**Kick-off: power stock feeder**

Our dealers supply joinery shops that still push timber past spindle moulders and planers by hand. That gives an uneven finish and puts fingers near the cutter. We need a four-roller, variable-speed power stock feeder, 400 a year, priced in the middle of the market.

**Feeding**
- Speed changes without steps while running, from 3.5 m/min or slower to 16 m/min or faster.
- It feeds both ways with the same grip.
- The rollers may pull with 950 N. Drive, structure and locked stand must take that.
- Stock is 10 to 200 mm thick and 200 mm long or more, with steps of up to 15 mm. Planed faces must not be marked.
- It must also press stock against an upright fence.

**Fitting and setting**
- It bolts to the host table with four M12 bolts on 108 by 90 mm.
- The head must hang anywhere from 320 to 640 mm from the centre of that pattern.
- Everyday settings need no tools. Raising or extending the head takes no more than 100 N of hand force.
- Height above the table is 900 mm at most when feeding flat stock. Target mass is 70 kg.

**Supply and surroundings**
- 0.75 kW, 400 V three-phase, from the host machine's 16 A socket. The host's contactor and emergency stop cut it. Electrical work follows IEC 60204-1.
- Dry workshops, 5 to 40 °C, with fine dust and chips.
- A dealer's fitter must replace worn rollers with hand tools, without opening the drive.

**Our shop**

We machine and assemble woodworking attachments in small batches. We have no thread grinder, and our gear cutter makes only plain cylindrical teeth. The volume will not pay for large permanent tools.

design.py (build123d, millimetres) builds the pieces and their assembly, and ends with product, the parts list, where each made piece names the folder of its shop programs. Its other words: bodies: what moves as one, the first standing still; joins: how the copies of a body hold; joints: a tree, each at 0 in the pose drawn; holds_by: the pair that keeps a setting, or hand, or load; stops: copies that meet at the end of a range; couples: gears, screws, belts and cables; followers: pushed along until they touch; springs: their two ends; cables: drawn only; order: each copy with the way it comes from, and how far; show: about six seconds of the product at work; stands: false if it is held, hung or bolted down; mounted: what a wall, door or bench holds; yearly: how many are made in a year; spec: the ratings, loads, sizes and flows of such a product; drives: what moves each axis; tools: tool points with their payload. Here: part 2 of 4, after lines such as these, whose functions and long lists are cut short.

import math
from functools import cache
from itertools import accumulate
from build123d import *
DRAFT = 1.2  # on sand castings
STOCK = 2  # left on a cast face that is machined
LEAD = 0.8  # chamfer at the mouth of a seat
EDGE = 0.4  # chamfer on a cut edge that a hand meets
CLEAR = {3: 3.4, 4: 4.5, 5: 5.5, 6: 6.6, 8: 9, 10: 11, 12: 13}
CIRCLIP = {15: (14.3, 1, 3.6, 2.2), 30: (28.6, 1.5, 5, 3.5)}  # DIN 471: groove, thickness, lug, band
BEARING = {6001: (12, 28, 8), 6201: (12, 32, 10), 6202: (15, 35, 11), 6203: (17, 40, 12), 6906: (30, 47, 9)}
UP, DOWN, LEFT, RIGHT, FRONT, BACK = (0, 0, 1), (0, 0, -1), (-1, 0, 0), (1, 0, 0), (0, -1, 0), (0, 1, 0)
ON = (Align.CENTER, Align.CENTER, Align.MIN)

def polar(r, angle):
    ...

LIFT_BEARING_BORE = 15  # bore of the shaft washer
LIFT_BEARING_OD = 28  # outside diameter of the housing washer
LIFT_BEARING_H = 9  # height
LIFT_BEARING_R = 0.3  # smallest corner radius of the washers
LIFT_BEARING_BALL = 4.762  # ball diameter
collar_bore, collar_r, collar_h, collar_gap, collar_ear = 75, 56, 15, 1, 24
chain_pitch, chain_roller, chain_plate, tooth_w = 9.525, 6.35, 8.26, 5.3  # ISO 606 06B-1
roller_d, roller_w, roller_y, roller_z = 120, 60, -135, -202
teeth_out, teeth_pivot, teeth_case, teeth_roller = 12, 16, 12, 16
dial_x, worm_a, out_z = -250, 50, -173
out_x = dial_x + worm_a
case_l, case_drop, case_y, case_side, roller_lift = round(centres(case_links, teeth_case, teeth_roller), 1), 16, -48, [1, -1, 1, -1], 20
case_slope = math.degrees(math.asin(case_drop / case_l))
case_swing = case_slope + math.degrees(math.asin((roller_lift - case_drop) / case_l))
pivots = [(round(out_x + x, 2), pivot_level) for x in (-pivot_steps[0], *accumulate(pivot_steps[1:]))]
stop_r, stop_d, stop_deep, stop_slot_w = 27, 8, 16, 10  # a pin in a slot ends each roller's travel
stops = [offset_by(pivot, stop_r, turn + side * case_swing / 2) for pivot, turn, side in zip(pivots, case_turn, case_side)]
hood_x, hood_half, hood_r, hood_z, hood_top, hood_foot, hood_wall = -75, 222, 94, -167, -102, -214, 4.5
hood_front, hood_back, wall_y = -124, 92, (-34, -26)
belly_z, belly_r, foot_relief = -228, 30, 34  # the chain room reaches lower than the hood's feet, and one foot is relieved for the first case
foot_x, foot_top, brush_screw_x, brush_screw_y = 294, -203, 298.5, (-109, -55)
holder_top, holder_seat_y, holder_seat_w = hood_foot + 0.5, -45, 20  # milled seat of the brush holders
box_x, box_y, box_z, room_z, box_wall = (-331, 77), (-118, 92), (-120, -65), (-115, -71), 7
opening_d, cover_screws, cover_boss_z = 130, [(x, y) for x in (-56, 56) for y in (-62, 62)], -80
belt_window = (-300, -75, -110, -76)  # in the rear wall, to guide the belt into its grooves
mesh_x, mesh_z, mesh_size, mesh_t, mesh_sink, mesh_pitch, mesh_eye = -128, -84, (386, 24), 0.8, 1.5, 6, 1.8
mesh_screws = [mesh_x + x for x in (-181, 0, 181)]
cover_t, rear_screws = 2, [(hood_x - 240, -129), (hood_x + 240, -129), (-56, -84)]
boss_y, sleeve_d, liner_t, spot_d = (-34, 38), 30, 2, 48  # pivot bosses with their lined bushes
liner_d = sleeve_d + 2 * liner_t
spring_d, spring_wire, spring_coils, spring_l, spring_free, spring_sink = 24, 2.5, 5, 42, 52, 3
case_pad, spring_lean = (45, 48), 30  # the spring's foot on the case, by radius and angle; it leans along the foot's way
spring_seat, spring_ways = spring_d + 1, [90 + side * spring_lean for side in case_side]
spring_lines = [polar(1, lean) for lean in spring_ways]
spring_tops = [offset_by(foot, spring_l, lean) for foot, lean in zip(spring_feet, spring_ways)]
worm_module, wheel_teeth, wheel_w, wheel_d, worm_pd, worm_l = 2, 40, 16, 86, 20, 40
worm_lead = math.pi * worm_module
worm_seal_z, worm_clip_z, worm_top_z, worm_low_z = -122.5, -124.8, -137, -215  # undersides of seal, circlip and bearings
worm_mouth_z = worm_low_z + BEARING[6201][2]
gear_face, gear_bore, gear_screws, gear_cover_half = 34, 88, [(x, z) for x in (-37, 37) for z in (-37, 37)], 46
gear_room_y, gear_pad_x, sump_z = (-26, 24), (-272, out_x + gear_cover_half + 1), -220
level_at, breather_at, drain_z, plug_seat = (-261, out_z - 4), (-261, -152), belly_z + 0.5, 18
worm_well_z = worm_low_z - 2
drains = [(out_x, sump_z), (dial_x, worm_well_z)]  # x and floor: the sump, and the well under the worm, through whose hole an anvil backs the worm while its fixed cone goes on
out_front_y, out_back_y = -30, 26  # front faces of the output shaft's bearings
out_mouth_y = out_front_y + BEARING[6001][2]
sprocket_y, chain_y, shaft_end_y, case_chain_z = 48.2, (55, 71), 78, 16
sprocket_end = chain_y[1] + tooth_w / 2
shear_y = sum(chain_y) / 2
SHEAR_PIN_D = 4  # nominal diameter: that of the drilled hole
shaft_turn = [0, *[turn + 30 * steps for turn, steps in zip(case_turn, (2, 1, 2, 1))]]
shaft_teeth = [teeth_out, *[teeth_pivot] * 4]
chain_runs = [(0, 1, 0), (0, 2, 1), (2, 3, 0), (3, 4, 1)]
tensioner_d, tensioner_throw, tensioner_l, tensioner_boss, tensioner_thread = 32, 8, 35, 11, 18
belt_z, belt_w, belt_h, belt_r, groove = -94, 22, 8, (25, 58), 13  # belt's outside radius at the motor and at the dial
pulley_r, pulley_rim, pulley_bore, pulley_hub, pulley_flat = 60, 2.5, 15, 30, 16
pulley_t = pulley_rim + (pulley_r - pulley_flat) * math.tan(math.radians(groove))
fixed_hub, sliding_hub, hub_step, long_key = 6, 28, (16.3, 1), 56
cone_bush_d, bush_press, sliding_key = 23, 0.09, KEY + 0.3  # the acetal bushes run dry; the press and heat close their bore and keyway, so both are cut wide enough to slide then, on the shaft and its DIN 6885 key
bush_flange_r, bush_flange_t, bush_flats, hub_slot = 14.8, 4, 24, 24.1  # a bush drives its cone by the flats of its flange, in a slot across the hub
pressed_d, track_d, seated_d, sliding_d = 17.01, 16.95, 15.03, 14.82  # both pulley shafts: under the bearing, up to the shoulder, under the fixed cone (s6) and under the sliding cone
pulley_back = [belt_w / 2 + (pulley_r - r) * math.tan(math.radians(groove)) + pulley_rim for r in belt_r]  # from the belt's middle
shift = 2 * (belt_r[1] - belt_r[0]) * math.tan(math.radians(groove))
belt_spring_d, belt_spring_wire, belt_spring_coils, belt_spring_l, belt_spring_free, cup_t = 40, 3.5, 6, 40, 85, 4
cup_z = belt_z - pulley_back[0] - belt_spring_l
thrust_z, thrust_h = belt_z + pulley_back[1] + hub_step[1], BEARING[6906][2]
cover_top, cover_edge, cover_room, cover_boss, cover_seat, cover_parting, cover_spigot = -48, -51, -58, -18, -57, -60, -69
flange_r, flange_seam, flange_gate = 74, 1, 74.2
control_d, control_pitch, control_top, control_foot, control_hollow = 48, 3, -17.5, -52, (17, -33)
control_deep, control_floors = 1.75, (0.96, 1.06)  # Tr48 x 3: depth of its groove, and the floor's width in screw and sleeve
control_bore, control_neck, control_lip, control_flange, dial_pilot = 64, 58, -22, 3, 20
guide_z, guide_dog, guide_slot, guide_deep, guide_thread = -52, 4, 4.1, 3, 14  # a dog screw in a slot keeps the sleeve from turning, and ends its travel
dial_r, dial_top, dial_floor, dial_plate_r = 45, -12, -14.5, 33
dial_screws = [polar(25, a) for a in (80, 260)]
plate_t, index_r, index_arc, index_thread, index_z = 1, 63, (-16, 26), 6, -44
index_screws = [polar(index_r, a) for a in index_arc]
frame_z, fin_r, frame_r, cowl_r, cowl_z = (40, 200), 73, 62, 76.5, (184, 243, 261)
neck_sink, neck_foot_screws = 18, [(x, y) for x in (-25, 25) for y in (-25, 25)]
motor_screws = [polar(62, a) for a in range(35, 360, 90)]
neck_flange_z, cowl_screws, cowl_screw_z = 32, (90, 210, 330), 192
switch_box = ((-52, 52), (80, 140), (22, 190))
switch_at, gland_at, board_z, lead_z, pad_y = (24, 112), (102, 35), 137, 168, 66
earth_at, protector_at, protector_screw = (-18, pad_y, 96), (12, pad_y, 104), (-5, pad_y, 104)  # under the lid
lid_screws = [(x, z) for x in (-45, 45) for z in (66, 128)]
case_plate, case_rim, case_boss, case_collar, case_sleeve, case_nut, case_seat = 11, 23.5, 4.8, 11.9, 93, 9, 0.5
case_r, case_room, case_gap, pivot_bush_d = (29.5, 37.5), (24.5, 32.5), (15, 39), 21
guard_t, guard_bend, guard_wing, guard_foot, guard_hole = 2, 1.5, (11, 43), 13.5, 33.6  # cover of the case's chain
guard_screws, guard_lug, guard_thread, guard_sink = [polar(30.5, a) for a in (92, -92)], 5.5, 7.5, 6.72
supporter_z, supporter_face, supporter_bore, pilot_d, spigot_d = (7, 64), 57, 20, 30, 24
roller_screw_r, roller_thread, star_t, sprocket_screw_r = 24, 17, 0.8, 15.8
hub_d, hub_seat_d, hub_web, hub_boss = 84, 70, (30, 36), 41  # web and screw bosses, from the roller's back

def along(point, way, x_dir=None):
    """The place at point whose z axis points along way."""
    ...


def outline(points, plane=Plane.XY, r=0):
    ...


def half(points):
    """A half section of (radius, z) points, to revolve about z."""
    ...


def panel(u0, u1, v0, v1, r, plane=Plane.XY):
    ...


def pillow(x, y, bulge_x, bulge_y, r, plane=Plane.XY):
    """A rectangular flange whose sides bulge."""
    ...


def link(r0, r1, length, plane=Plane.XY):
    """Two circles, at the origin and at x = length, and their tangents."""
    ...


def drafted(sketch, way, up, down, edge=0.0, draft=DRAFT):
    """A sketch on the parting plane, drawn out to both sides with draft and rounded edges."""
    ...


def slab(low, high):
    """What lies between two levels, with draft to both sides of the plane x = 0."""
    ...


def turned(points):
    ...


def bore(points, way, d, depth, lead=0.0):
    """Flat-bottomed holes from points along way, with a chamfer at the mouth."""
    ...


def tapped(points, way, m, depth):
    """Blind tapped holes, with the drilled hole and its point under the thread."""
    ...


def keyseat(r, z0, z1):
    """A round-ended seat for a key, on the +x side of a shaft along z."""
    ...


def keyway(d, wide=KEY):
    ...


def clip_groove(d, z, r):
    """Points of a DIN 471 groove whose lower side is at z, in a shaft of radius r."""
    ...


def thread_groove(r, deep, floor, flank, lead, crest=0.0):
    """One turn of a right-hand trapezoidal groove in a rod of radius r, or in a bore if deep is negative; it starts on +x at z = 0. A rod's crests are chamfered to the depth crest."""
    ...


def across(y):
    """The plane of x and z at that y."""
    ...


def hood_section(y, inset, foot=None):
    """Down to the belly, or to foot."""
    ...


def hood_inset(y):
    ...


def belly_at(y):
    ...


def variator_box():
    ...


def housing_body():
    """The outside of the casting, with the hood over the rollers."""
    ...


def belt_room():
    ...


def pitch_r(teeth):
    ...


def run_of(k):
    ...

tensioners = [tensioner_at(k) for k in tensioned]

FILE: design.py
@cache
def chain_room():
    """Behind the main wall: the chains, and the oil room of the worm gear."""
    deep = lambda y: y - wall_y[1]
    with BuildPart() as part:
        add(drafted(hood_section(hood_back, hood_inset(hood_back) + hood_wall), FRONT, deep(hood_back), 0))
        add(variator_box(), mode=Mode.SUBTRACT)
        add(drafted(panel(gear_pad_x[0] - 6, gear_pad_x[1] + 5, belly_z - 3, box_z[0] + 4, 0, across(wall_y[1])), BACK, deep(gear_face - STOCK), 0), mode=Mode.SUBTRACT)
        add(drafted(panel(*gear_pad_x, out_z - gear_cover_half, out_z + gear_cover_half, 10, across(gear_face - STOCK)), BACK, 2 * STOCK, 0), mode=Mode.SUBTRACT)
        with Locations(*[along((x, wall_y[1], z), BACK) for x, z in pivots]):
            add(turned([(0, 0), (26.5, 0), (24, 2.5), (22.7, deep(boss_y[1] + STOCK)), (0, deep(boss_y[1] + STOCK))]), mode=Mode.SUBTRACT)
        with Locations(*[along((x, wall_y[1], z), BACK) for x, z in stops]):
            Cone(9, 8, stop_deep - 3, align=ON, mode=Mode.SUBTRACT)
        with Locations(*[along((x, wall_y[1], z), BACK) for (x, z), _ in tensioners]):
            Cone(tensioner_boss + 1, tensioner_boss, deep(gear_face + STOCK), align=ON, mode=Mode.SUBTRACT)
        for x, z in rear_screws[:2]:
            extrude(panel(x - 9, x + 9, z - 9, hood_top, 8, across(hood_back)), 20, mode=Mode.SUBTRACT)
        with BuildSketch(across(gear_room_y[0])):
            with Locations((out_x, out_z)):
                Circle(gear_bore / 2 + 1)
            add(panel(dial_x - 18, out_x, worm_mouth_z + 2, worm_top_z - 7, 5))
            add(panel(out_x - 16, out_x + 16, sump_z, out_z, 6))
        extrude(amount=gear_room_y[0] - gear_room_y[1])
        with Locations(along((out_x, gear_room_y[0], out_z), BACK)):
            Cone(21, 19, out_mouth_y - gear_room_y[0], align=ON, mode=Mode.SUBTRACT)  # round the output shaft's front bearing
        with Locations(along((out_x, gear_room_y[1], out_z), BACK)):
            Cylinder(gear_bore / 2 - STOCK, 14, align=ON)
    return part.part


worm_clip_groove = (42.5, 1.85)  # DIN 472 for a bore of 40
spring_well, worm_way = 48, 34
# One ring of each bearing is pressed and the other slides, so that no fitting force goes through the balls
big_seat, worm_low_seat, out_front_seat = BEARING[6203][1] + 0.01, BEARING[6201][1] - 0.01, BEARING[6001][1] + 0.01
stop_seat = stop_d - 0.02
floor_holes = [(dial_x - 55, -6), (48, -14), *[(x + u, 46) for x in (dial_x, 0) for u in (-28, 28)]]  # belt dust falls out here, and the mill's fixture holds the casting by them


def make_housing():
    with BuildPart() as part:
        add(housing_body())
        add(belt_room(), mode=Mode.SUBTRACT)
        add(chain_room(), mode=Mode.SUBTRACT)
        split(bisect_by=Plane.XY.offset(box_z[1]), keep=Keep.BOTTOM)
        chamfer(part.faces().sort_by(Axis.Z)[-1].outer_wire().edges(), EDGE)
        bore([(0, 0, box_z[1]), (dial_x, 0, box_z[1])], DOWN, opening_d, 7, LEAD)
        bore([(x + u, v, box_z[1]) for x in (0, dial_x) for u, v in cover_screws], DOWN, 6, 20)
        bore([(0, 0, room_z[0])], DOWN, spring_well, 13)
        bore([(x, y, belly_at(y) - 1) for x, y in floor_holes], UP, CLEAR[6], room_z[0] - belly_z + 4, 1 + EDGE)
        bore([(dial_x, 0, room_z[0])], DOWN, big_seat, room_z[0] - worm_top_z, LEAD)
        bore([(dial_x, 0, worm_clip_z - 0.1)], UP, *worm_clip_groove)
        bore([(dial_x, 0, worm_top_z)], DOWN, worm_way, worm_top_z - worm_mouth_z)
        bore([(dial_x, 0, worm_mouth_z)], DOWN, worm_low_seat, worm_mouth_z - worm_low_z, LEAD)
        bore([(dial_x, 0, worm_low_z)], DOWN, 24, worm_low_z - worm_well_z)
        extrude(panel(*gear_pad_x, out_z - gear_cover_half - 0.5, out_z + gear_cover_half + 0.5, 0, across(gear_face)), -STOCK - 1, mode=Mode.SUBTRACT)
        bore([(out_x, gear_face, out_z)], FRONT, gear_bore, 12, LEAD)
        bore([(out_x, out_mouth_y, out_z)], FRONT, out_front_seat, out_mouth_y - out_front_y, LEAD)
        bore([(out_x, out_front_y, out_z)], FRONT, 20, 1.5)
        tapped([(out_x + x, gear_face, out_z + z) for x, z in gear_screws], FRONT, 5, 10.5)
        bore([(x, gear_face, z) for x, z in (level_at, breather_at)], FRONT, 10, 12)
        for x, floor in drains:
            bore([(x, 0, belly_at(0) - 1)], UP, plug_seat, drain_z - belly_at(0) + 1, 1 + EDGE)
            bore([(x, 0, drain_z)], UP, 10, floor - drain_z + 1)
        bore([(x, gear_face, z) for (x, z), _ in tensioners], BACK, 2 * tensioner_boss + 2, 3)
        tapped([(x, gear_face, z) for (x, z), _ in tensioners], FRONT, 8, tensioner_thread)
        bore([(x, boss_y[1], z) for x, z in pivots], BACK, spot_d, 3)
        bore([(x, boss_y[0], z) for x, z in pivots], FRONT, spot_d, 3)
        for y, inward in zip(boss_y, (BACK, FRONT)):
            bore([(x, y, z) for x, z in pivots], inward, liner_d, 40, liner_t)
        bore([(x, wall_y[0], z) for x, z in stops], BACK, stop_seat, stop_deep)
        bore([(x, hood_back, z) for x, z in rear_screws], FRONT, 6, 21)
        bore([(x, box_y[0], mesh_z) for x in mesh_screws], BACK, 3, 10)
        with Locations(*[along((x, case_y, z), (u, 0, v)) for (x, z), (u, v) in zip(spring_tops, spring_lines)]):  # the drill's cone centres the spring
            add(turned([(0, -15), (spring_seat / 2, -15), (spring_seat / 2, -0.3), (0, 0.3 * spring_seat - 0.3)]), mode=Mode.SUBTRACT)
        bore([(hood_x + s * brush_screw_x, y, hood_foot - 3) for s in (-1, 1) for y in brush_screw_y], UP, 4, 18)
        with BuildSketch(Plane.XY.offset(holder_top)):
            with Locations(*[(hood_x + s * brush_screw_x, holder_seat_y - 50) for s in (-1, 1)]):
                SlotCenterToCenter(100, holder_seat_w, rotation=90)
        extrude(amount=-5, mode=Mode.SUBTRACT)
    return part.part


def make_rear_cover():
    with BuildPart() as part:
        extrude(hood_section(0, hood_inset(hood_back)), -cover_t)
        extrude(panel(belt_window[0] - 15, rear_screws[2][0] + 15, box_z[0], belt_window[3] + 8, 6, across(0)), -cover_t)
        chamfer(part.faces().sort_by(Axis.Y)[-1].edges(), EDGE)
        bore([(x, 0, z) for x, z in rear_screws], BACK, CLEAR[6], cover_t)
    return part.part


def make_tensioner():
    with BuildPart() as part:
        Cylinder(tensioner_d / 2, tensioner_l, align=ON)
        bore([(-tensioner_throw, 0, 0)], UP, CLEAR[8] - 0.5, tensioner_l)
    return part.part


mesh_grid = [(mesh_pitch * (i + j % 2 / 2), mesh_pitch / 2 * j) for j in range(-3, 4) for i in range(-31, 32 - j % 2)]
mesh_eyes = [(x, y) for x, y in mesh_grid if min(math.hypot(x + mesh_x - s, y) for s in mesh_screws) > 4.7]


def make_mesh_strip():
    with BuildPart() as part:
        with BuildSketch():
            eye = Wire.make_polygon([polar(mesh_eye, a) for a in range(0, 360, 90)])
            holes = [Pos(x, y) * eye for x, y in mesh_eyes] + [Pos(x - mesh_x, 0) * Wire.make_circle(CLEAR[3] / 2) for x in mesh_screws]
            add(Face(Wire.make_rect(*mesh_size), holes))
        extrude(amount=mesh_t, clean=False)
    return part.part


def make_data_plate():
    with BuildPart() as part:
        extrude(panel(-21, 21, -35, 35, 2), plate_t)
    return part.part


def index_band(wide, z=0):
    with BuildSketch(Plane.XY.offset(z)) as sketch:
        SlotArc(CenterArc((0, 0), index_r, index_arc[0], index_arc[1] - index_arc[0]), wide)
    return sketch.sketch


def make_index_plate():
    with BuildPart() as part:
        extrude(index_band(11), plate_t)
        bore([(x, y, 0) for x, y in index_screws], UP, CLEAR[3], plate_t)
    return part.part


# The holder ends 16 above the rollers' highest place; below it only the brush's soft back and its bristles meet the work
brush_x, brush_l, holder_t, holder_lip = 304.5, 84, 12.5, 3.5
brush_z = (-242, -252, -270)  # where the back thickens, its foot, and the bristles' tips
holder_foot = holder_top - holder_t
brush_tee = [(brush_x + s * w, holder_foot + h) for s in (-1, 1) for w, h in [(1.2, 0), (1.2, 3), (2, 3), (2, 6)][::-s]]
holder_section = [(foot_x, holder_top), (foot_x, holder_foot), *brush_tee, (brush_x + holder_lip, holder_foot), (brush_x + holder_lip, holder_top)]
brush_y = hood_front + brush_l / 2


def make_brush_holder():
    with BuildPart() as part:
        extrude(outline(holder_section, Plane.XZ), brush_l / 2, both=True)
        bore([(brush_screw_x, y - brush_y, holder_top) for y in brush_screw_y], DOWN, CLEAR[4], holder_t)
    return part.part


def flange_plate():
    """What the dial cover and the neck flange share."""
    with BuildPart() as part:
        for proud, up, down in ((0, cover_edge - cover_parting, 0), (flange_seam, 0, cover_parting - box_z[1] + STOCK)):  # the foot stands proud, and makes a seam
            add(drafted(pillow(64 + proud, 69 + proud, flange_r - 64, flange_r - 69, 8 + proud, Plane.XY.offset(cover_parting)), UP, up, down, draft=2))
        fillet(part.faces().sort_by(Axis.Z)[-1].edges(), 2)
        revolve(half([(0, cover_spigot - STOCK), (opening_d / 2 + STOCK, cover_spigot - STOCK), (opening_d / 2 + STOCK + 0.5, box_z[1] - STOCK), (0, box_z[1] - STOCK)]), Axis.Z)
        revolve(half([(0, cover_edge), (71, cover_edge), (69, cover_top), (0, cover_top)]), Axis.Z)
        revolve(half([(0, cover_spigot - STOCK), (60, cover_spigot - STOCK), (59, cover_parting - 2), (57, cover_parting), (0, cover_parting)]), Axis.Z, mode=Mode.SUBTRACT)
    return part.part


spigot_r, hollow_r = opening_d / 2 - 0.04, 62
flange_underside = [(100, box_z[1]), (spigot_r, box_z[1]), (spigot_r, cover_spigot + 0.6), (spigot_r - 0.6, cover_spigot), (hollow_r, cover_spigot), (hollow_r, cover_room)]


def flange_cuts():
    revolve(half([*flange_underside, (0, cover_room), (0, -80), (100, -80)]), Axis.Z, mode=Mode.SUBTRACT)
    extrude(panel(-30, 30, flange_gate, 80, 0, Plane.XY.offset(cover_parting + 1)), -10, mode=Mode.SUBTRACT)  # where the gate was
    bore([(x, y, cover_seat) for x, y in cover_screws], UP, 11, 12)
    bore([(x, y, cover_seat) for x, y in cover_screws], DOWN, CLEAR[6], 12)


@cache
def dial_cover_casting():
    with BuildPart() as part:
        add(flange_plate())
        revolve(half([(0, cover_top), (56, cover_top), (53, index_z), (42, -43), (39, -40), (38.5, -37), (37.8, cover_boss + STOCK), (0, cover_boss + STOCK)]), Axis.Z)
        loft([index_band(19, cover_edge), index_band(17, index_z)])  # pad of the index plate
        with Locations((index_r - 9, 0, cover_top)):
            add(drafted(panel(-6, 6, -8, 8, 0), UP, index_z - cover_top, 0, draft=5))  # over the guide screw
        revolve(half([(0, -62), (26.5, -62), (25.5, cover_parting), (26.8, cover_boss + 4), (0, cover_boss + 4)]), Axis.Z, mode=Mode.SUBTRACT)
    return part.part


control_room = [(control_bore / 2 + LEAD, cover_room), (control_bore / 2, cover_room + LEAD), (control_bore / 2, control_lip), (control_neck / 2, control_lip), (control_neck / 2, cover_boss)]


def make_dial_cover():
    with BuildPart() as part:
        add(dial_cover_casting())
        flange_cuts()
        split(bisect_by=Plane.XY.offset(cover_boss), keep=Keep.BOTTOM)
        revolve(half([(0, cover_room), *control_room, (0, cover_boss)]), Axis.Z, mode=Mode.SUBTRACT)
        bore([(control_bore / 2 + guide_thread, 0, guide_z)], RIGHT, CLEAR[6], flange_r)
        bore([(control_bore / 2 + guide_thread, 0, guide_z)], LEFT, 6, guide_thread + 2)
        tapped([(x, y, index_z) for x, y in index_screws], DOWN, 3, index_thread)
    return part.part


neck_bearing_z = cover_top + 2
flange_topside = [(52, cover_top + 0.5), (19.98, cover_top + 0.5), (19.98, neck_bearing_z), (17, neck_bearing_z)]


@cache
def neck_flange_casting():
    with BuildPart() as part:
        add(flange_plate())
        revolve(half([(0, cover_top), (51.5, cover_top), (51, cover_top + STOCK), (24, cover_top + STOCK), (22, neck_bearing_z + STOCK), (0, neck_bearing_z + STOCK)]), Axis.Z)
    return part.part


def make_neck_flange():
    with BuildPart() as part:
        add(neck_flange_casting())
        flange_cuts()
        revolve(half([*flange_topside, (17, -62), (0, -62), (0, -40), (52, -40)]), Axis.Z, mode=Mode.SUBTRACT)
        bore([(x, y, cover_room) for x, y in neck_foot_screws], UP, CLEAR[8], 12, (neck_sink - CLEAR[8]) / 2)
    return part.part


neck_foot = cover_top + 0.5
neck_outside = [(50, neck_foot), (50, -40), (42, -23), (42, -collar_h - 1.5), (collar_bore / 2 - 0.03, -collar_h - 1.5), (collar_bore / 2 - 0.03, collar_h), (44, collar_h), (44, collar_h + 3),
                (56, neck_flange_z), (68, neck_flange_z), (68, frame_z[0]), (55.97, frame_z[0]), (55.97, frame_z[0] + 3.4), (55.4, frame_z[0] + 4)]
neck_room = [(17, -32), (27, -20), (28, 14), (48, 36), (50, frame_z[0] + 7)]  # cored


@cache
def neck_casting():
    with BuildPart() as part:
        revolve(half([(0, -55), (52, -55), (52, -39.5), (44, -22.5), (40, -15), (40, 6), (46, 13), (46, 17), (58, 31), (58, 50), (0, 50)]), Axis.Z)
        add(slab(neck_foot - 3, neck_outside[-1][1] + 3), mode=Mode.INTERSECT)
        with BuildPart():
            Cylinder(70, 60, align=ON)
            add(slab(neck_flange_z - 3, frame_z[0] + 3), mode=Mode.INTERSECT)
    return part.part


def make_neck():
    with BuildPart() as part:
        revolve(half([(0, neck_foot), *neck_outside, (0, neck_outside[-1][1])]), Axis.Z)
        revolve(half([(0, -60), (neck_room[0][0], -60), *neck_room, (0, neck_room[-1][1])]), Axis.Z, mode=Mode.SUBTRACT)
        bore([(0, 0, neck_foot)], UP, big_seat, neck_bearing_z + BEARING[6203][2] - neck_foot, LEAD)
        tapped([(x, y, neck_foot) for x, y in neck_foot_screws], UP, 8, 17)
        bore([(x, y, frame_z[0]) for x, y in motor_screws], DOWN, CLEAR[5], frame_z[0] - neck_flange_z)
    return part.part


def cone_profile(hub):
    """A pulley cone whose back lies on z = 0; the face looks up. The step bears on the thrust bearing's inner ring, or centres the spring."""
    r, (step_r, step) = pulley_hub / 2 + 0.005, hub_step
    return [(r - 0.6, -hub), (r, 0.6 - hub), (r, -step), (step_r, -step), (step_r, 0), (pulley_r, 0), (pulley_r, pulley_rim), (pulley_flat, pulley_t)]


def pulley_cone(hub, mouth):
    """mouth: the bore's profile, from the hub's end to where it is plain."""
    with BuildPart() as part:
        revolve(half([*mouth[::-1], *cone_profile(hub), (mouth[-1][0], pulley_t)]), Axis.Z)
    return part.part


slot_z = bush_flange_t - sliding_hub
fixed_mouth = [(pulley_bore / 2 + 0.4, -fixed_hub), (pulley_bore / 2, 0.4 - fixed_hub)]
sliding_mouth = [(bush_flats / 2, -sliding_hub), (bush_flats / 2, slot_z), (cone_bush_d / 2, slot_z + (bush_flats - cone_bush_d) / 2)]


def make_fixed_cone():
    with BuildPart() as part:
        add(pulley_cone(fixed_hub, fixed_mouth))
        keyway(pulley_bore)
    return part.part


def make_sliding_cone():
    with BuildPart() as part:
        add(pulley_cone(sliding_hub, sliding_mouth))
        extrude(panel(-pulley_hub, pulley_hub, -hub_slot / 2, hub_slot / 2, 0, Plane.XY.offset(slot_z)), -bush_flange_t, mode=Mode.SUBTRACT)
    return part.part


cone_bush_z = (-sliding_hub, pulley_t - 0.2)
cone_bush_profile = [(bush_flange_r, cone_bush_z[0]), (bush_flange_r, slot_z), ((cone_bush_d + bush_press) / 2, slot_z), ((cone_bush_d + bush_press) / 2, cone_bush_z[1] - 1.5), (cone_bush_d / 2 - 0.4, cone_bush_z[1])]


def make_cone_bush():
    with BuildPart() as part:
        revolve(half([(0, cone_bush_z[0]), *cone_bush_profile, (0, cone_bush_z[1])]), Axis.Z)
        Box(2 * pulley_hub, bush_flats, 200, mode=Mode.INTERSECT)
        for z, inward in zip(cone_bush_z, (UP, DOWN)):
            bore([(0, 0, z)], inward, pulley_bore, 25, 0.5)
        keyway(pulley_bore, sliding_key)
    return part.part


cup_profile = [(pulley_bore / 2, 0), (22.5, 0), (22.5, cup_t), (16, cup_t), (16, cup_t + 4), (15, cup_t + 5), (pulley_bore / 2, cup_t + 5)]


def make_spring_cup():
    with BuildPart() as part:
        revolve(half(cup_profile), Axis.Z)
    return part.part


control_minor, control_relief, sleeve_recess = control_d - control_pitch, control_d / 2 - 2, (-67.5, -62.5)
sleeve_start = sleeve_recess[1] - control_pitch / 2  # where the sleeve's groove runs out; the screw's lies half a pitch from it
control_grooves, sleeve_grooves = [sleeve_recess[1] + control_pitch * k for k in range(3, 11)], [sleeve_start + control_pitch * k for k in range(9)]
control_collar = control_lip - control_flange
control_run_out = control_collar - 2 * control_pitch
control_profile = [(control_relief, control_foot), (control_d / 2, control_foot + 2), (control_d / 2, control_run_out - 2), (control_relief, control_run_out), (control_relief, control_collar), (control_bore / 2 - 0.3, control_collar),
                   (control_bore / 2 - 0.3, control_lip), (control_neck / 2 - 0.05, control_lip), (control_neck / 2 - 0.05, control_top - 0.5), (control_neck / 2 - 0.55, control_top)]


def make_control_screw():
    turn = thread_groove(control_d / 2, control_deep, control_floors[0], 15, control_pitch)
    with BuildPart() as part:
        revolve(half([(0, control_foot), *control_profile, (0, control_top)]), Axis.Z)
        with Locations(*[(0, 0, z) for z in control_grooves]):
            add(turn, mode=Mode.SUBTRACT)
        bore([(0, 0, control_foot)], UP, 2 * control_hollow[0], control_hollow[1] - control_foot)  # the cone's hub rises into it
        bore([(0, 0, control_top)], DOWN, dial_pilot, control_top - control_foot)
        bore([(x, y, control_top) for x, y in dial_screws], DOWN, 4, control_top - control_collar)
    return part.part


sleeve_z, sleeve_r, recess_r = (thrust_z + 1, round(control_collar - shift - 0.4, 1)), control_bore / 2 - 0.04, control_d / 2 + 0.5
control_outside = [(sleeve_r - 0.5, sleeve_z[0]), (sleeve_r, sleeve_z[0] + 0.5), (sleeve_r, sleeve_z[1] - LEAD), (sleeve_r - LEAD, sleeve_z[1])]
thrust_seat_r = BEARING[6906][1] / 2 + 0.25  # the outer ring is free to follow the cone
control_inside = [(thrust_seat_r + 0.5, sleeve_z[0]), (thrust_seat_r, sleeve_z[0] + 0.5), (thrust_seat_r, thrust_z + thrust_h), (control_minor / 2, thrust_z + thrust_h)]
sleeve_mouth = [(recess_r, sleeve_z[1]), (control_minor / 2, sleeve_z[1] - 1.2)]
sleeve_run_out = [(control_minor / 2, sleeve_recess[1] + recess_r - control_minor / 2), (recess_r, sleeve_recess[1])]  # 45 degrees, so that the last turn of the thread ends blunt
guide_ends = [(control_bore / 2 - guide_deep, 0, z) for z in (guide_z - shift, guide_z)]


def make_control_sleeve():
    turn = thread_groove(control_minor / 2, -control_deep, control_floors[1], 15, control_pitch)
    with BuildPart() as part:
        revolve(half([*control_inside[::-1], *control_outside, *sleeve_mouth, *sleeve_run_out, (recess_r, sleeve_recess[0]), (control_minor / 2, sleeve_recess[0])]), Axis.Z)
        with Locations(*[(0, 0, z) for z in sleeve_grooves]):
            add(turn, mode=Mode.SUBTRACT)
        with BuildSketch(Plane.YZ.offset(guide_ends[0][0])):
            with Locations((0, guide_z - shift / 2)):
                SlotCenterToCenter(shift, guide_slot, rotation=90)
        extrude(amount=guide_deep, mode=Mode.SUBTRACT)
    return part.part


dial_rim = -37


def fluted(inset):
    with BuildSketch(Plane.XY.offset(dial_rim)) as sketch:
        Circle(dial_r - inset)
        with PolarLocations(dial_r + 20, 8, 22.5):
            Circle(22 + inset, mode=Mode.SUBTRACT)
    return sketch.sketch


@cache
def dial_outside():
    with BuildPart() as part:
        extrude(fluted(0), dial_top - dial_rim, taper=1.5)
        revolve(half([(0, dial_rim), (50, dial_rim), (50, dial_top - 9), (43, dial_top - 1.5), (41, dial_top), (dial_plate_r + 1.5, dial_top), (dial_plate_r + 0.3, dial_floor), (0, dial_floor)]), Axis.Z, mode=Mode.INTERSECT)
    return part.part

def make_dial():
    with BuildPart() as part:
        add(dial_outside())
        with BuildPart(mode=Mode.SUBTRACT):
            extrude(fluted(2.8), dial_top - dial_rim, taper=1.5)
            revolve(half([(0, dial_rim), (50, dial_rim), (50, dial_top - 13), (40, dial_top - 3), (36.5, dial_top - 3), (35, control_top), (0, control_top)]), Axis.Z, mode=Mode.INTERSECT)
        revolve(half([(8.2, control_top - 3), (dial_pilot / 2 - 0.25, control_top - 3), (dial_pilot / 2 - 0.1, control_top), (8, control_top)]), Axis.Z)  # pilot in the control screw
        bore([(x, y, dial_top) for x, y in dial_screws], DOWN, CLEAR[4], 6)
    return part.part


dial_ticks = [(polar(26 if k % 4 == 0 else 28.5, 15 * k), polar(31.5, 15 * k)) for k in range(24)]


def make_dial_plate():
    with BuildPart() as part:
        Cylinder(dial_plate_r, plate_t, align=ON)
        bore([(x, y, 0) for x, y in dial_screws], UP, CLEAR[4], plate_t)
        with BuildSketch(Plane.XY.offset(plate_t)):
            for start, end in dial_ticks:
                SlotCenterPoint(((start[0] + end[0]) / 2, (start[1] + end[1]) / 2), end, 0.2)
        extrude(amount=-0.3, mode=Mode.SUBTRACT)
    return part.part


worm_tip, worm_root, worm_floor, worm_neck = worm_pd / 2 + worm_module, worm_pd / 2 - 1.25 * worm_module, 1.45, 7.4
worm_end, worm_key_z, worm_step_z = -36, -111, worm_top_z + BEARING[6203][2] + 0.5
worm_shoulder = belt_z - pulley_back[1] - fixed_hub


def worm_profile(grind=0.0):
    low, pressed, track, seated, sliding = [d / 2 + grind for d in (BEARING[6201][0] - 0.01, pressed_d, track_d, seated_d, sliding_d)]
    foot, head, deep = out_z - worm_l / 2, out_z + worm_l / 2, worm_tip - worm_neck
    return [(5.4, worm_low_z), (low, worm_low_z + low - 5.4), (low, worm_mouth_z), (worm_neck, worm_mouth_z), (worm_neck, foot), (worm_tip, foot + deep), (worm_tip, head - deep),
            (worm_neck, head), (worm_neck, head + 8), (10.5, head + 8), (10.5, worm_top_z), (pressed, worm_top_z), (pressed, worm_step_z), (track, worm_step_z),
            (track, worm_shoulder), (seated, worm_shoulder), (seated, belt_z), (sliding, belt_z), (sliding, worm_end + 6.5 - sliding), (6.5, worm_end)]


def make_worm_shaft():
    turn = thread_groove(worm_tip, worm_tip - worm_root, worm_floor, 20, worm_lead)
    with BuildPart() as part:
        revolve(half([(0, worm_low_z), *worm_profile(), (0, worm_end)]), Axis.Z)
        with Locations(*[(0, 0, out_z + k * worm_lead) for k in range(-4, 4)]):
            add(turn, mode=Mode.SUBTRACT)
        keyseat(pulley_bore / 2, worm_key_z, worm_key_z + long_key)
    return part.part


wheel_hub_y, wheel_seat_d, wheel_backlash = (-12, out_back_y), 17, 0.08
sprocket_key = (sprocket_y + 2, sprocket_y + 22)
wheel_key = (-11, 25)
seal_track_d, seal_track_y = 16.9, out_back_y + BEARING[6203][2]  # h11, so that wheel and bearing pass over it without touching


def output_profile(grind=0.0):
    front, seat, track = 6.005 + grind, pressed_d / 2 + grind, seal_track_d / 2 + grind
    return [(5.4, out_front_y), (front, out_front_y + front - 5.4), (front, out_mouth_y), (8, out_mouth_y), (8, out_mouth_y + 2), (11, out_mouth_y + 2), (11, wheel_hub_y[0]), (seat, wheel_hub_y[0]),
            (seat, seal_track_y), (track, seal_track_y), (track, sprocket_y - 1.2), (8, sprocket_y), (7.485, sprocket_y), *clip_groove(15, sprocket_end, 7.485), (7.485, shaft_end_y - 1), (6.5, shaft_end_y)]


def make_output_shaft():
    with BuildPart() as part:
        revolve(half([(0, out_front_y), *output_profile(), (0, shaft_end_y)]), Axis.Z)
        keyseat(wheel_seat_d / 2, *wheel_key)
        bore([(10, 0, shear_y)], LEFT, SHEAR_PIN_D, 20)
    return part.part


gear_cover_y, gear_cover_parting, gear_seal_y, o_ring_y = (25, 41, 47), 38, 40, 29.5
gear_cover_inside = [(20.8, gear_cover_y[0]), (big_seat / 2, gear_cover_y[0] + LEAD), (big_seat / 2, out_back_y + 12.2), (13.5, out_back_y + 12.2), (13.5, gear_seal_y), (15, gear_seal_y), (15, gear_cover_y[2] - LEAD), (15.5, gear_cover_y[2])]
gear_spigot_r, o_ring_r = gear_bore / 2 - 0.04, gear_bore / 2 - 1.6
gear_cover_spigot = [(gear_spigot_r - 0.6, gear_cover_y[0]), (gear_spigot_r, gear_cover_y[0] + 1.2), (gear_spigot_r, o_ring_y - 1.4), (o_ring_r, o_ring_y - 1.4), (o_ring_r, o_ring_y + 1.4), (gear_spigot_r, o_ring_y + 1.4), (gear_spigot_r, gear_face)]


@cache
def gear_cover_casting():
    with BuildPart() as part:
        add(drafted(panel(-gear_cover_half, gear_cover_half, -gear_cover_half, gear_cover_half, 8, Plane.XY.offset(gear_cover_parting)), UP, gear_cover_y[1] - gear_cover_parting, gear_cover_parting - gear_face + STOCK))
        revolve(half([(0, gear_cover_y[0] - STOCK), (gear_bore / 2 + 1.5, gear_cover_y[0] - STOCK), (gear_bore / 2 + 1.8, gear_face), (24, gear_cover_y[1]), (21, gear_cover_y[1] + 2), (20.5, gear_cover_y[2]), (0, gear_cover_y[2])]), Axis.Z)
        revolve(half([(0, 20), (18, 20), (17.5, 32), (14, 35.5), (0, 35.5)]), Axis.Z, mode=Mode.SUBTRACT)
    return part.part


def make_gear_cover():
    with BuildPart() as part:
        add(gear_cover_casting())
        revolve(half([(0, 20), (70, 20), (70, gear_face), *gear_cover_spigot[::-1], *gear_cover_inside, (0, gear_cover_y[2])]), Axis.Z, mode=Mode.SUBTRACT)
        bore([(x, y, gear_face) for x, y in gear_screws], UP, CLEAR[5], 10)
    return part.part


stop_slot = [(x, s * (y - (stop_slot_w - stop_d) / 2)) for x, y in [polar(stop_r, case_swing / 2)] for s in (-1, 1)]
case_flank = math.degrees(math.asin((case_r[1] - case_r[0]) / case_l))
case_gate = case_l + case_r[1] - 0.6
sleeve_clip_z = case_y - boss_y[1] - liner_t - CIRCLIP[30][1] - 0.2
sleeve_profile = [(14.2, -case_sleeve), (14.98, LEAD - case_sleeve), *clip_groove(30, sleeve_clip_z, 14.98), (14.98, -case_collar)]


@cache
def case_casting():
    rim = case_rim + STOCK
    with BuildPart() as part:
        add(drafted(link(*case_r, case_l), UP, rim, case_plate))
        with Locations(*guard_screws):
            add(turned([(0, 1 - case_plate), (guard_lug - 0.3, 1 - case_plate), (guard_lug, 0), (guard_lug - 0.6, rim), (0, rim)]))
        add(drafted(link(case_room[0] + 0.5, case_room[1] + 0.5, case_l, Plane.XY.offset(rim)), DOWN, rim, 0, 2), mode=Mode.SUBTRACT)
        for s in (1, -1):  # a spring seat on each side, so that one case serves both hands
            with Locations(Rotation(0, 0, s * case_flank)):
                add(drafted(panel(*case_gap, *sorted((s * 20, s * 40)), 0), UP, rim + 1, 0, draft=-DRAFT), mode=Mode.SUBTRACT)
            with Locations(Location(polar(case_pad[0], s * case_pad[1]), s * (90 + spring_lean + case_slope))):
                add(drafted(panel(-1, 17, -13.5, 13.5, 0), DOWN, case_plate + 1, 0, draft=-DRAFT), mode=Mode.SUBTRACT)
                add(drafted(panel(-9, 0, *sorted((-s * 13, s * 15)), 2), UP, 9, case_plate - 0.5, draft=1))
                with Locations(along((-1, 0, 0), RIGHT)):
                    add(turned([(0, 0), (8.8, 0), (7.5, 6), (5, 8.5), (0, 9.5)]))
        revolve(half([(0, STOCK), (15, STOCK), (16, 0), (18.5, -case_plate), (18, -case_collar - STOCK), (17.6, -case_collar - STOCK), (16.2, -case_sleeve - STOCK), (0, -case_sleeve - STOCK)]), Axis.Z)
        with Locations((case_l, 0, 0)):
            Cone(17.5, 16.5, case_boss + STOCK, align=ON)
    return part.part


def make_sprocket_case():
    with BuildPart() as part:
        add(case_casting())
        split(bisect_by=Plane.XY.offset(case_rim), keep=Keep.BOTTOM)
        revolve(half([(0, -100), (0, -case_sleeve), *sleeve_profile, (20, -case_collar), (20, -100)]), Axis.Z, mode=Mode.SUBTRACT)
        bore([(0, 0, case_seat)], UP, 34, 3)
        bore([(0, 0, case_seat)], DOWN, pivot_bush_d, 100, 0.5)
        bore([(case_l, 0, case_boss)], UP, 36, 3)
        bore([(case_l, 0, case_boss)], DOWN, 12, 20, 0.5)
        bore([(case_l, 0, -case_plate)], UP, 25, case_nut)
        extrude(panel(case_gate, 100, -20, 20, 0, Plane.XY.offset(2)), -20, mode=Mode.SUBTRACT)  # where the gate was
        with BuildSketch(Plane.XY.offset(-case_collar)):
            SlotCenterPoint((stop_slot[0][0], 0), stop_slot[1], stop_slot_w)
        extrude(amount=case_collar + case_boss + STOCK, mode=Mode.SUBTRACT)
        tapped([(x, y, case_rim) for x, y in guard_screws], DOWN, 3, guard_thread)
    return part.part


guard_leg = case_rim - guard_bend - guard_foot


def guard_plan(wing=0.0):
    """The chain cover's flat part, with that length of sheet on each flank."""
    with BuildSketch() as plan:
        add(link(*case_r, case_l))
        with Locations(*guard_screws):
            Circle(guard_lug)
        with Locations((case_l, 0)):
            Circle(guard_hole, mode=Mode.SUBTRACT)
        for s in (1, -1):
            with Locations(Rotation(0, 0, s * case_flank)):
                add(panel(guard_wing[1], 120, *sorted((-s * 20, s * 60)), 0), mode=Mode.SUBTRACT)
                if wing:
                    add(panel(*guard_wing, *sorted((s * (case_r[0] - 2), s * (case_r[0] + wing))), 1))
    return plan.sketch


def make_chain_cover():
    with BuildPart() as part:
        extrude(guard_plan(), guard_t)
        for s in (1, -1):  # a wing over each gap in the case's rim
            with BuildSketch(Plane.YZ.rotated((0, 0, s * case_flank)).offset(guard_wing[0])):
                with Locations((s * case_r[0], -guard_bend)):
                    Circle(guard_bend + guard_t)
                    Circle(guard_bend, mode=Mode.SUBTRACT)
                    add(panel(*sorted((0, s * 10)), 0, 10, 0), mode=Mode.INTERSECT)
                    add(panel(*sorted((s * guard_bend, s * (guard_bend + guard_t))), -guard_leg, 0, 0))
            extrude(amount=guard_wing[1] - guard_wing[0])
        bore([(x, y, guard_t) for x, y in guard_screws], DOWN, CLEAR[3], guard_t, (guard_sink - CLEAR[3]) / 2)
    return part.part


case_sprocket_z = (case_seat + 3.2, case_chain_z + tooth_w / 2)
pivot_z = (case_y - shaft_end_y, case_sprocket_z[1] + 4)
pivot_keys = [(case_y - sprocket_key[1], case_y - sprocket_key[0]), (5, 17)]
pivot_r, pivot_grooves = 7.48, (case_y - sprocket_end - 1.1, case_sprocket_z[1])
pivot_profile = [(6.5, pivot_z[0]), (pivot_r, pivot_z[0] + 1), *[p for z in pivot_grooves for p in clip_groove(15, z, pivot_r)], (pivot_r, pivot_z[1] - 1), (6.5, pivot_z[1])]


def make_pivot_shaft():
    with BuildPart() as part:
        revolve(half([(0, pivot_z[0]), *pivot_profile, (0, pivot_z[1])]), Axis.Z)
        for seat in pivot_keys:
            keyseat(7.5, *seat)
    return part.part


stub_end, stub_head, grease_z, stub_flats = -12, (supporter_z[1] + 2.2, supporter_z[1] + 6), 36, 22
stub_profile = [(4.8, stub_end), (6, stub_end + 1.2), (6, -2), (5.98, -2), (5.98, case_boss), (7.985, case_boss), (7.985, stub_head[0]), (12, stub_head[0]), (12, stub_head[1] - 0.5), (11.5, stub_head[1])]


def make_roller_shaft():
    with BuildPart() as part:
        revolve(half([(0, stub_end), *stub_profile, (0, stub_head[1])]), Axis.Z)
        Box(30, stub_flats, 200, mode=Mode.INTERSECT)  # for a spanner
        tapped([(0, 0, stub_head[1])], DOWN, 6, 7)
        bore([(0, 0, stub_head[1])], DOWN, 3, stub_head[1] - grease_z + 3)
        bore([(0, 0, grease_z)], BACK, 2.5, 10)  # grease comes out between the bushes
    return part.part


supporter_seat = case_chain_z + tooth_w / 2
supporter_profile = [(spigot_d / 2 - 0.5, supporter_z[0]), (spigot_d / 2 - 0.02, supporter_z[0] + 0.5), (spigot_d / 2 - 0.02, supporter_seat), (19.3, supporter_seat), (19.3, 23), (33, 35), (33, supporter_face),
                     (pilot_d / 2 - 0.03, supporter_face), (pilot_d / 2 - 0.03, supporter_z[1] - 0.5), (pilot_d / 2 - 0.5, supporter_z[1])]
roller_screws = [(s * roller_screw_r, 0) for s in (1, -1)]
sprocket_screws = [polar(sprocket_screw_r, a + 180 / teeth_roller) for a in range(45, 360, 90)]


def make_supporter():
    with BuildPart() as part:
        revolve(half([(0, supporter_z[0]), *supporter_profile, (0, supporter_z[1])]), Axis.Z)
        bore([(0, 0, supporter_z[1])], DOWN, supporter_bore, 60, 0.5)
        tapped([(x, y, supporter_face) for x, y in roller_screws], DOWN, 8, roller_thread)
        tapped([(x, y, supporter_seat) for x, y in sprocket_screws], UP, 4, 12)
    return part.part


def tip_r(teeth):
    return round(pitch_r(teeth) + 1.6, 1)


def sprocket_gaps(teeth, plane=Plane.XY):
    """ISO 606 tooth gaps, one of them on +x."""
    seat, flank, t, p = 0.505 * chain_roller + 0.05, 0.12 * chain_roller * (teeth + 2), 70 - 45 / teeth, pitch_r(teeth)
    centre = Vector(p, 0) + Vector(polar(seat + flank, 180 - t))
    start, middle, end = [centre + Vector(polar(flank, math.degrees(k * 2.2 / flank) - t)) for k in range(3)]
    flip = lambda v: (v.X, -v.Y)
    with BuildSketch() as gap:
        with BuildLine():
            ThreePointArc(start, (p - seat, 0), flip(start))
            ThreePointArc(start, middle, end)
            ThreePointArc(flip(start), flip(middle), flip(end))
            Polyline(end, (p + 12, end.Y), (p + 12, -end.Y), flip(end))
        make_face()
    with BuildSketch(plane) as sketch:
        with PolarLocations(0, teeth):
            add(gap.sketch)
    return sketch.sketch


def tooth_ring(teeth, z):
    r, side = tip_r(teeth), tooth_w / 2
    return [(r - 4.5, z - side), (r, z - side + 1), (r, z + side - 1), (r - 4.5, z + side)]


def make_roller_sprocket():
    with BuildPart() as part:
        revolve(half([(spigot_d / 2, -tooth_w / 2), *tooth_ring(teeth_roller, 0), (spigot_d / 2, tooth_w / 2)]), Axis.Z)
        extrude(sprocket_gaps(teeth_roller), tooth_w, both=True, mode=Mode.SUBTRACT)
        bore([(x, y, -3) for x, y in sprocket_screws], UP, CLEAR[4], 6)
    return part.part


@cache
def hub_casting():
    level, r = sum(hub_web) / 2, hub_d / 2
    with BuildPart() as part:
        revolve(half([(12, level), (13, hub_web[0] - STOCK), (33.5, hub_web[0] - STOCK), (34, hub_web[0]), (37, hub_web[0]), (38.5, hub_web[0] - 2), (40, -STOCK), (r + 1.5, -STOCK), (r + 2.3, level), (r + 1.5, roller_w + STOCK),
                      (40.3, roller_w + STOCK), (38, hub_web[1] + 2), (36, hub_web[1]), (20, hub_web[1]), (19, hub_boss - 1), (13, hub_boss - 1)]), Axis.Z)
        with Locations(*[(x, y, hub_web[1]) for x, y in roller_screws]):
            Cone(8.8, 8, hub_boss + STOCK - hub_web[1], align=ON)
        for turn, start in ((0, 32), (90, 18.5), (180, 32), (270, 18.5)):
            with Locations(Rotation(0, 0, turn)):
                add(drafted(panel(start, 40, -2, 2, 0, Plane.XY.offset(hub_web[1])), UP, 5, 0, draft=4))  # rib
    return part.part


def make_roller_hub():
    with BuildPart() as part:
        add(hub_casting())
        Cylinder(hub_d / 2, roller_w, align=ON, mode=Mode.INTERSECT)
        bore([(0, 0, hub_web[0])], DOWN, hub_seat_d, 3)
        bore([(0, 0, hub_web[0])], UP, pilot_d, 20, LEAD)
        bore([(x, y, hub_boss) for x, y in roller_screws], UP, 18, 8)
        bore([(x, y, hub_boss) for x, y in roller_screws], DOWN, CLEAR[8], 12)
    return part.part


def make_tyre():
    with BuildPart() as part:
        revolve(half([(hub_d / 2, 0), (roller_d / 2, 0), (roller_d / 2, roller_w), (hub_d / 2, roller_w)]), Axis.Z)
        fillet([e for e in part.edges().filter_by(GeomType.CIRCLE) if e.radius > hub_d / 2 + 1], 1.5)
    return part.part


def ring(bore_d, outside, length):
    with BuildPart() as part:
        revolve(half([(bore_d / 2, 0), (outside / 2, 0), (outside / 2, length), (bore_d / 2, length)]), Axis.Z)
    return part.part


def make_roller_spring():
    return ring(spring_d - 2 * spring_wire, spring_d, spring_l)


def make_belt_spring():
    return ring(belt_spring_d - 2 * belt_spring_wire, belt_spring_d, belt_spring_l)


# ======== Bought: motor with its switch box

def make_motor_frame():
    with BuildPart() as part:
        revolve(half([(56, frame_z[0]), (frame_r, frame_z[0]), (frame_r, frame_z[1] - 6), (frame_r - 6, frame_z[1]), (22, frame_z[1]), (20, frame_z[1] + 3), (8, frame_z[1] + 3), (8, 198), (14, 198), (14, 197),
                      (17.5, 197), (17.5, 184), (22, 184), (24, 193), (56, 191)]), Axis.Z)
        with BuildSketch(Plane.XY.offset(frame_z[0])):
            with Locations(*[Rotation(0, 0, a) for a in range(0, 360, 10) if abs(a - 90) > 25]):
                Polygon((frame_r - 1, -2.6), (fin_r, -1.4), (fin_r, 1.4), (frame_r - 1, 2.6), align=None)
            with Locations(*motor_screws):
                Circle(5.5)
        extrude(amount=cowl_z[0] + 2 - frame_z[0])
        extrude(panel(-30, 30, 84, 180, 6, across(pad_y)), 14)  # pad for the switch box
        extrude(panel(-18, 18, 84, 142, 3, Plane.YZ.offset(-fin_r - 1)), 3.5)  # rating plate
        with Locations(*[(-fin_r - 0.5, y, z) for y in (-14.5, 14.5) for z in (87.5, 138.5)]):
            Sphere(1.8)  # its rivets
        for a in cowl_screws:
            with Locations(Location((*polar(frame_r + 5.5, a), cowl_screw_z), (0, 0, a))):
                Box(15.6, 9, 12)
            bore([(*polar(cowl_r, a), cowl_screw_z)], (*polar(-1, a), 0), 4, 11)
        bore([(0, 0, frame_z[0])], UP, 112, 151)
        bore([(x, y, frame_z[0]) for x, y in motor_screws], UP, 5, 16)
        bore([(0, pad_y, lead_z)], FRONT, 16, 14)
        bore([earth_at, protector_screw], FRONT, 4, 8)
    return part.part


def make_motor_stator():
    with BuildPart() as part:
        revolve(half([(33, 75), (36, 75), (36, 62), (40, 56), (49, 56), (53, 62), (53, 75), (56, 75), (56, 158), (53, 158), (53, 174), (49, 180), (40, 180), (36, 174), (36, 158), (33, 158)]), Axis.Z)
    return part.part


motor_key_z, motor_step_z, motor_end = -126, -86, -164.5
motor_clip_z, motor_shoulder = cup_z - cup_t - CIRCLIP[15][1] - 0.1, belt_z + pulley_back[0] + fixed_hub


def make_motor_rotor():
    shoulder, pressed, track, seated, sliding = neck_bearing_z + BEARING[6203][2], pressed_d / 2, track_d / 2, seated_d / 2, sliding_d / 2
    with BuildPart() as part:
        revolve(half([(0, motor_end), (6.5, motor_end), (sliding, motor_end + 1), *clip_groove(15, motor_clip_z, sliding), (sliding, motor_step_z), (seated, motor_step_z), (seated, motor_shoulder), (track, motor_shoulder),
                      (track, neck_bearing_z - 1), (pressed, neck_bearing_z - 1), (pressed, shoulder), (11, shoulder), (11, 66), (30, 66), (30, 75),
                      (32.6, 75), (32.6, 158), (30, 158), (30, 167), (10, 167), (10, 186), (7.5, 186), (7.5, 210), (60, 210), (60, 212), (14, 220), (14, 238), (0, 238)]), Axis.Z)
        with BuildSketch(Plane.XY.offset(211)):
            with PolarLocations(36, 7):
                Rectangle(47, 2)
        extrude(amount=27)  # fan blades
        keyseat(pulley_bore / 2, motor_key_z, motor_key_z + long_key)
    return part.part


def make_motor_cowl():
    low, shoulder, top = cowl_z
    with BuildPart() as part:
        revolve(half([(cowl_r - 1, low), (cowl_r, low), (cowl_r, shoulder), (65, top - 1.5), (62, top), (0, top), (0, top - 1), (61.7, top - 1), (64.3, top - 2.3), (cowl_r - 1, shoulder - 0.3)]), Axis.Z)
        with BuildSketch(Plane.XY.offset(top)):
            with Locations(*[(x, y) for x in range(-55, 56, 10) for y in range(-55, 56, 10) if 20 < math.hypot(x, y) < 56]):
                Rectangle(7, 7)
        extrude(amount=-1, mode=Mode.SUBTRACT)
        for a in cowl_screws:
            bore([(*polar(cowl_r + 1, a), cowl_screw_z)], (*polar(-1, a), 0), CLEAR[4], 3)
    return part.part


switch_screws = [(switch_at[0] + x, switch_at[1] + y) for x in (-18, 18) for y in (-18, 18)]


def make_switch_box():
    (x0, x1), (y0, y1), (z0, z1) = switch_box
    with BuildPart() as part:
        extrude(panel(x0, x1, z0, z1, 6, across(y1)), y1 - y0)
        extrude(panel(-30, 30, 84, 180, 6, across(y0)), y0 - pad_y)
        for low, high in ((58, 108), (131, 182)):
            extrude(panel(y0 + 6, y0 + 36, low, high, 2, Plane.YZ), x1 + 2, both=True)
        extrude(panel(x0 + 3, x1 - 3, z0 + 3, z1 - 3, 3, across(y1)), y1 - y0 - 3, mode=Mode.SUBTRACT)
        extrude(panel(-26, 26, 88, 177, 3, across(y0 + 3)), y0 - 63, mode=Mode.SUBTRACT)
        with Locations(*[along((x, y1, z), FRONT) for x, z in lid_screws]):
            Cylinder(5, 12, align=ON)
        bore([(x, y1, z) for x, z in lid_screws], FRONT, 4, 11)
        bore([(x0, *gland_at)], RIGHT, 16, x1 - x0)
        bore([(*switch_at, z1)], DOWN, 10, 3)
        bore([(x, y, z1) for x, y in switch_screws], DOWN, CLEAR[4], 3)
    return part.part


def make_switch_lid():
    (x0, x1), (_, y1), (z0, z1) = switch_box
    with BuildPart() as part:
        extrude(panel(x0, x1, z0, z1, 6, across(y1)), -6)
        chamfer(part.faces().sort_by(Axis.Y)[-1].edges(), 2)
        extrude(panel(x0 + 13, x1 - 13, z0 + 5, z1 - 5, 3, across(y1)), -3, mode=Mode.SUBTRACT)
        bore([(x, y1, z) for x, z in lid_screws], BACK, CLEAR[4], 6)
    return part.part


board_studs = [(x, board_z + z) for z in (-10, 10) for x in (-14, 0, 14)]


def make_terminal_board():
    with BuildPart() as part:
        extrude(panel(-22, 22, board_z - 17, board_z + 17, 3, across(pad_y)), -8)
        with Locations(*[along((x, 74, z), BACK) for x, z in board_studs]):
            add(turned([(0, 0), (4, 0), (4, 3), (2, 3), (2, 8), (0, 8)]))
    return part.part


protector_tabs = [(protector_at[0] + x, protector_at[2] + 4) for x in (-7, 0, 7)]


def make_protector():
    with BuildPart() as part:
        with Locations(along(protector_at, BACK)):
            add(turned([(0, 0), (11, 0), (11, 11), (10, 12), (0, 12)]))
        extrude(panel(protector_screw[0] - 5, protector_at[0], protector_at[2] - 5, protector_at[2] + 5, 4, across(pad_y)), -0.8)
        with Locations(*[(x, pad_y + 13, z) for x, z in protector_tabs]):
            Box(4.8, 8, 0.8)
        bore([protector_screw], BACK, CLEAR[4], 1)
    return part.part


switch_studs = [(switch_at[0] + x, switch_at[1] + y) for y in (9, -9) for x in (-12, 0, 12)]
switch_floor = switch_box[2][1] - 3 - 44


def make_switch_body():
    with BuildPart() as part:
        with Locations((*switch_at, switch_floor)):
            Box(43, 43, 44, align=ON)
        with Locations(*[(x, y, switch_floor - 2) for x, y in switch_studs]):
            Cylinder(3.5, 4)
        bore([(*switch_at, switch_floor + 44)], DOWN, 6.1, 20)
        bore([(x, y, switch_floor + 44) for x, y in switch_screws], DOWN, 4, 12)
    return part.part


def make_switch_plate():
    with BuildPart() as part:
        extrude(panel(-24, 24, -24, 24, 3), 3)
        bore([(0, 0, 0)], UP, 6.1, 3)
        bore([(x - switch_at[0], y - switch_at[1], 0) for x, y in switch_screws], UP, CLEAR[4], 3)
    return part.part


def make_switch_knob():
    with BuildPart() as part:
        revolve(half([(0, -22.5), (3, -22.5), (3, 3.1), (14.5, 3.1), (13.5, 9), (0, 9)]), Axis.Z)
        extrude(outline([(-5, -17), (5, -17), (2.5, 17), (-2.5, 17)], Plane.XY.offset(7), 2), 15, taper=2)
    return part.part


def gland(way):
    with BuildPart() as part:
        revolve(half([(0, -8), (8, -8), (8, 5), (9.5, 5), (9.5, 17), (8.5, 20), (6, 22), (0, 22)]), Axis.Z)
        for z, high in ((0, 4.5), (7, 7)):
            with BuildSketch(Plane.XY.offset(z)):
                RegularPolygon(10, 6, major_radius=False)
            extrude(amount=high)
        bore([(0, 0, 22)], DOWN, 9, way)
    return part.part


def make_plug():
    with BuildPart() as part:
        revolve(half([(0, 0), (9, 0), (14, 6), (14, 24), (24, 50), (26, 90), (28, 92), (28, 98), (24.5, 98), (24.5, 134), (22, 134), (22, 100), (0, 100)]), Axis.Z)
        with Locations((0, 0, 100)):
            with PolarLocations(12.5, 4):
                Cylinder(2.5, 32, align=ON)
    return part.part


# ======== Bought: drive parts and fasteners

def wheel_gap(s):
    """The gap that the worm's hob leaves on +x, in the plane s from the wheel's middle."""
    r, slope, crest = worm_a - worm_pd / 2, math.tan(math.radians(20)), math.sqrt((worm_tip + 0.2 * worm_module) ** 2 - s ** 2)
    flanks = []
    for side in (1, -1):
        points = []
        for u in [crest - (crest - 5.5) * k / 4 for k in range(5)]:
            reach = math.hypot(u, s)
            y = worm_lead * math.atan2(s, u) / 2 / math.pi + side * (worm_lead / 4 + wheel_backlash / 2 - (reach - worm_pd / 2) * slope)
            touch = (r - worm_a + u) / (worm_lead * s / 2 / math.pi / reach ** 2 + side * slope * u / reach)
            points += [Vector(worm_a - u, y, s)] * (not points) + [Vector(worm_a - u, touch, s).rotate(Axis.Z, math.degrees((y - touch) / r))]
        flanks.append([points[0], *points[2:]])
    return Wire([*[Edge.make_spline(points) for points in flanks], *[Edge.make_line(flanks[0][k], flanks[1][k]) for k in (0, -1)]])


def make_worm_wheel():
    """Throated, so that it wraps the worm and bears on it along a line."""
    throat, side = worm_pd / 2 - worm_module, wheel_w / 2
    wrap = math.sqrt(throat ** 2 - (worm_a - wheel_d / 2) ** 2)
    gap = Solid.make_loft([wheel_gap((side + 0.3) * k / 2) for k in range(-2, 3)])
    with BuildPart() as part:
        with BuildSketch(Plane.XZ):
            with BuildLine():
                Polyline((wheel_d / 2, wrap), (wheel_d / 2, side), (32, side), (30, 5), (18, 5), (16, 7), (16, wheel_hub_y[1] - 1.5), (12, wheel_hub_y[1] - 1), (12, wheel_hub_y[1]), (0, wheel_hub_y[1]), (0, wheel_hub_y[0]),
                         (16, wheel_hub_y[0]), (16, -7), (18, -5), (30, -5), (32, -side), (wheel_d / 2, -side), (wheel_d / 2, -wrap))
                ThreePointArc((wheel_d / 2, -wrap), (worm_a - throat, 0), (wheel_d / 2, wrap))
            make_face()
        revolve(axis=Axis.Z)
        with PolarLocations(0, wheel_teeth, 180 / wheel_teeth):
            add(gap, mode=Mode.SUBTRACT, clean=False)
        bore([(0, 0, wheel_hub_y[0])], UP, wheel_seat_d, 40, 0.5)
        keyway(wheel_seat_d)
    return part.part


def make_belt():
    sink = belt_h * math.tan(math.radians(groove))
    loop = lambda inset, z: link(belt_r[1] - inset, belt_r[0] - inset, -dial_x, Plane.XY.offset(z))
    with BuildPart() as part:
        extrude(loop(0, 0), belt_w / 2, both=True)
        loft([loop(0, -belt_w / 2), loop(belt_h, sink - belt_w / 2), loop(belt_h, belt_w / 2 - sink), loop(0, belt_w / 2)], ruled=True, mode=Mode.SUBTRACT)
    return part.part


def chain_pins(teeth, gaps, length):
    """The rollers of a chain round sprockets at the origin and at x = length; gaps: the angle of a tooth gap on each."""
    r = [pitch_r(n) for n in teeth]
    leave = math.degrees(math.acos((r[0] - r[1]) / length))
    wraps = []
    for k, (start, end) in enumerate(((leave, 360 - leave), (-leave, leave))):
        step = 360 / teeth[k]
        first = start + (gaps[k] - start + 1) % step - 1
        wraps.append([Vector(k * length, 0) + Vector(polar(r[k], first + i * step)) for i in range(int((end + 1 - first) / step) + 1)])
    pins = []
    for wrap, after in (wraps, wraps[::-1]):
        count = round((after[0] - wrap[-1]).length / chain_pitch)
        pins += wrap + [wrap[-1] + (after[0] - wrap[-1]) * (i / count) for i in range(1, count)]
    return pins


def chain(teeth, gaps, length):
    pins = chain_pins(teeth, gaps, length)
    links = list(zip(pins, pins[1:] + pins[:1]))
    with BuildPart() as part:
        for some, z, thick in ((links[::2], 2.9, 1.4), (links[1::2], 4.3, 1.1)):
            with BuildSketch(Plane.XY.offset(z), Plane.XY.offset(-z - thick)):
                add([Location((p + q) / 2, (0, 0, math.degrees(math.atan2(q.Y - p.Y, q.X - p.X)))) * SlotCenterToCenter((q - p).length, chain_plate, mode=Mode.PRIVATE) for p, q in some])
            extrude(amount=thick)
        with Locations(*pins):
            Cylinder(chain_roller / 2, 6)
    return part.part


def rear_chain(k):
    turn, length = run_of(k)
    return chain([shaft_teeth[s] for s in chain_runs[k][:2]], [shaft_turn[s] - turn for s in chain_runs[k][:2]], length)


def sprocket(teeth, z0, z1, planes, pinned=False):
    hub = round(pitch_r(teeth) - 6, 1)
    with BuildPart() as part:
        Cylinder(hub, z1 - z0, align=ON)
        for z in planes:
            revolve(half([(0, z - z0 - tooth_w / 2), *tooth_ring(teeth, z - z0), (0, z - z0 + tooth_w / 2)]), Axis.Z)
        extrude(sprocket_gaps(teeth), z1 - z0, mode=Mode.SUBTRACT)
        bore([(0, 0, 0)], UP, 15, z1 - z0)
        if pinned:
            bore([(hub, 0, shear_y - z0)], LEFT, SHEAR_PIN_D, 2 * hub)
        else:
            keyway(15)
    return part.part


def bearing_rings(number):
    d, outside, width = BEARING[number]
    split_d = d + 0.32 * (outside - d)
    return ring(d, split_d, width), ring(split_d + 0.5, outside, width)


def stepped_rings(number):
    d, outside, width = BEARING[number]
    inner, outer, low, high = d / 2, outside / 2, d / 2 + 2.5, outside / 2 - 3.5
    return (turned([(inner, 0), (high - 0.2, 0), (high - 0.2, width / 2), (low, width / 2), (low, width), (inner, width)]),
            turned([(high, 0), (outer, 0), (outer, width), (low + 0.2, width), (low + 0.2, width / 2), (high, width / 2)]))


def lift_bearing_helper(bore, outside):
    with BuildPart() as washer:
        Cylinder(outside / 2, (LIFT_BEARING_H - 0.55 * LIFT_BEARING_BALL) / 2, align=(Align.CENTER, Align.CENTER, Align.MIN))
        Cylinder(bore / 2, LIFT_BEARING_H, mode=Mode.SUBTRACT)
        fillet(washer.edges().filter_by(GeomType.CIRCLE).group_by(Axis.Z)[0], LIFT_BEARING_R)
        with Locations((0, 0, LIFT_BEARING_H / 2 + 0.02 * LIFT_BEARING_BALL - 0.02)):
            Torus((LIFT_BEARING_BORE + LIFT_BEARING_OD) / 4, 0.52 * LIFT_BEARING_BALL, mode=Mode.SUBTRACT)  # the groove that the balls run in
    return washer.part
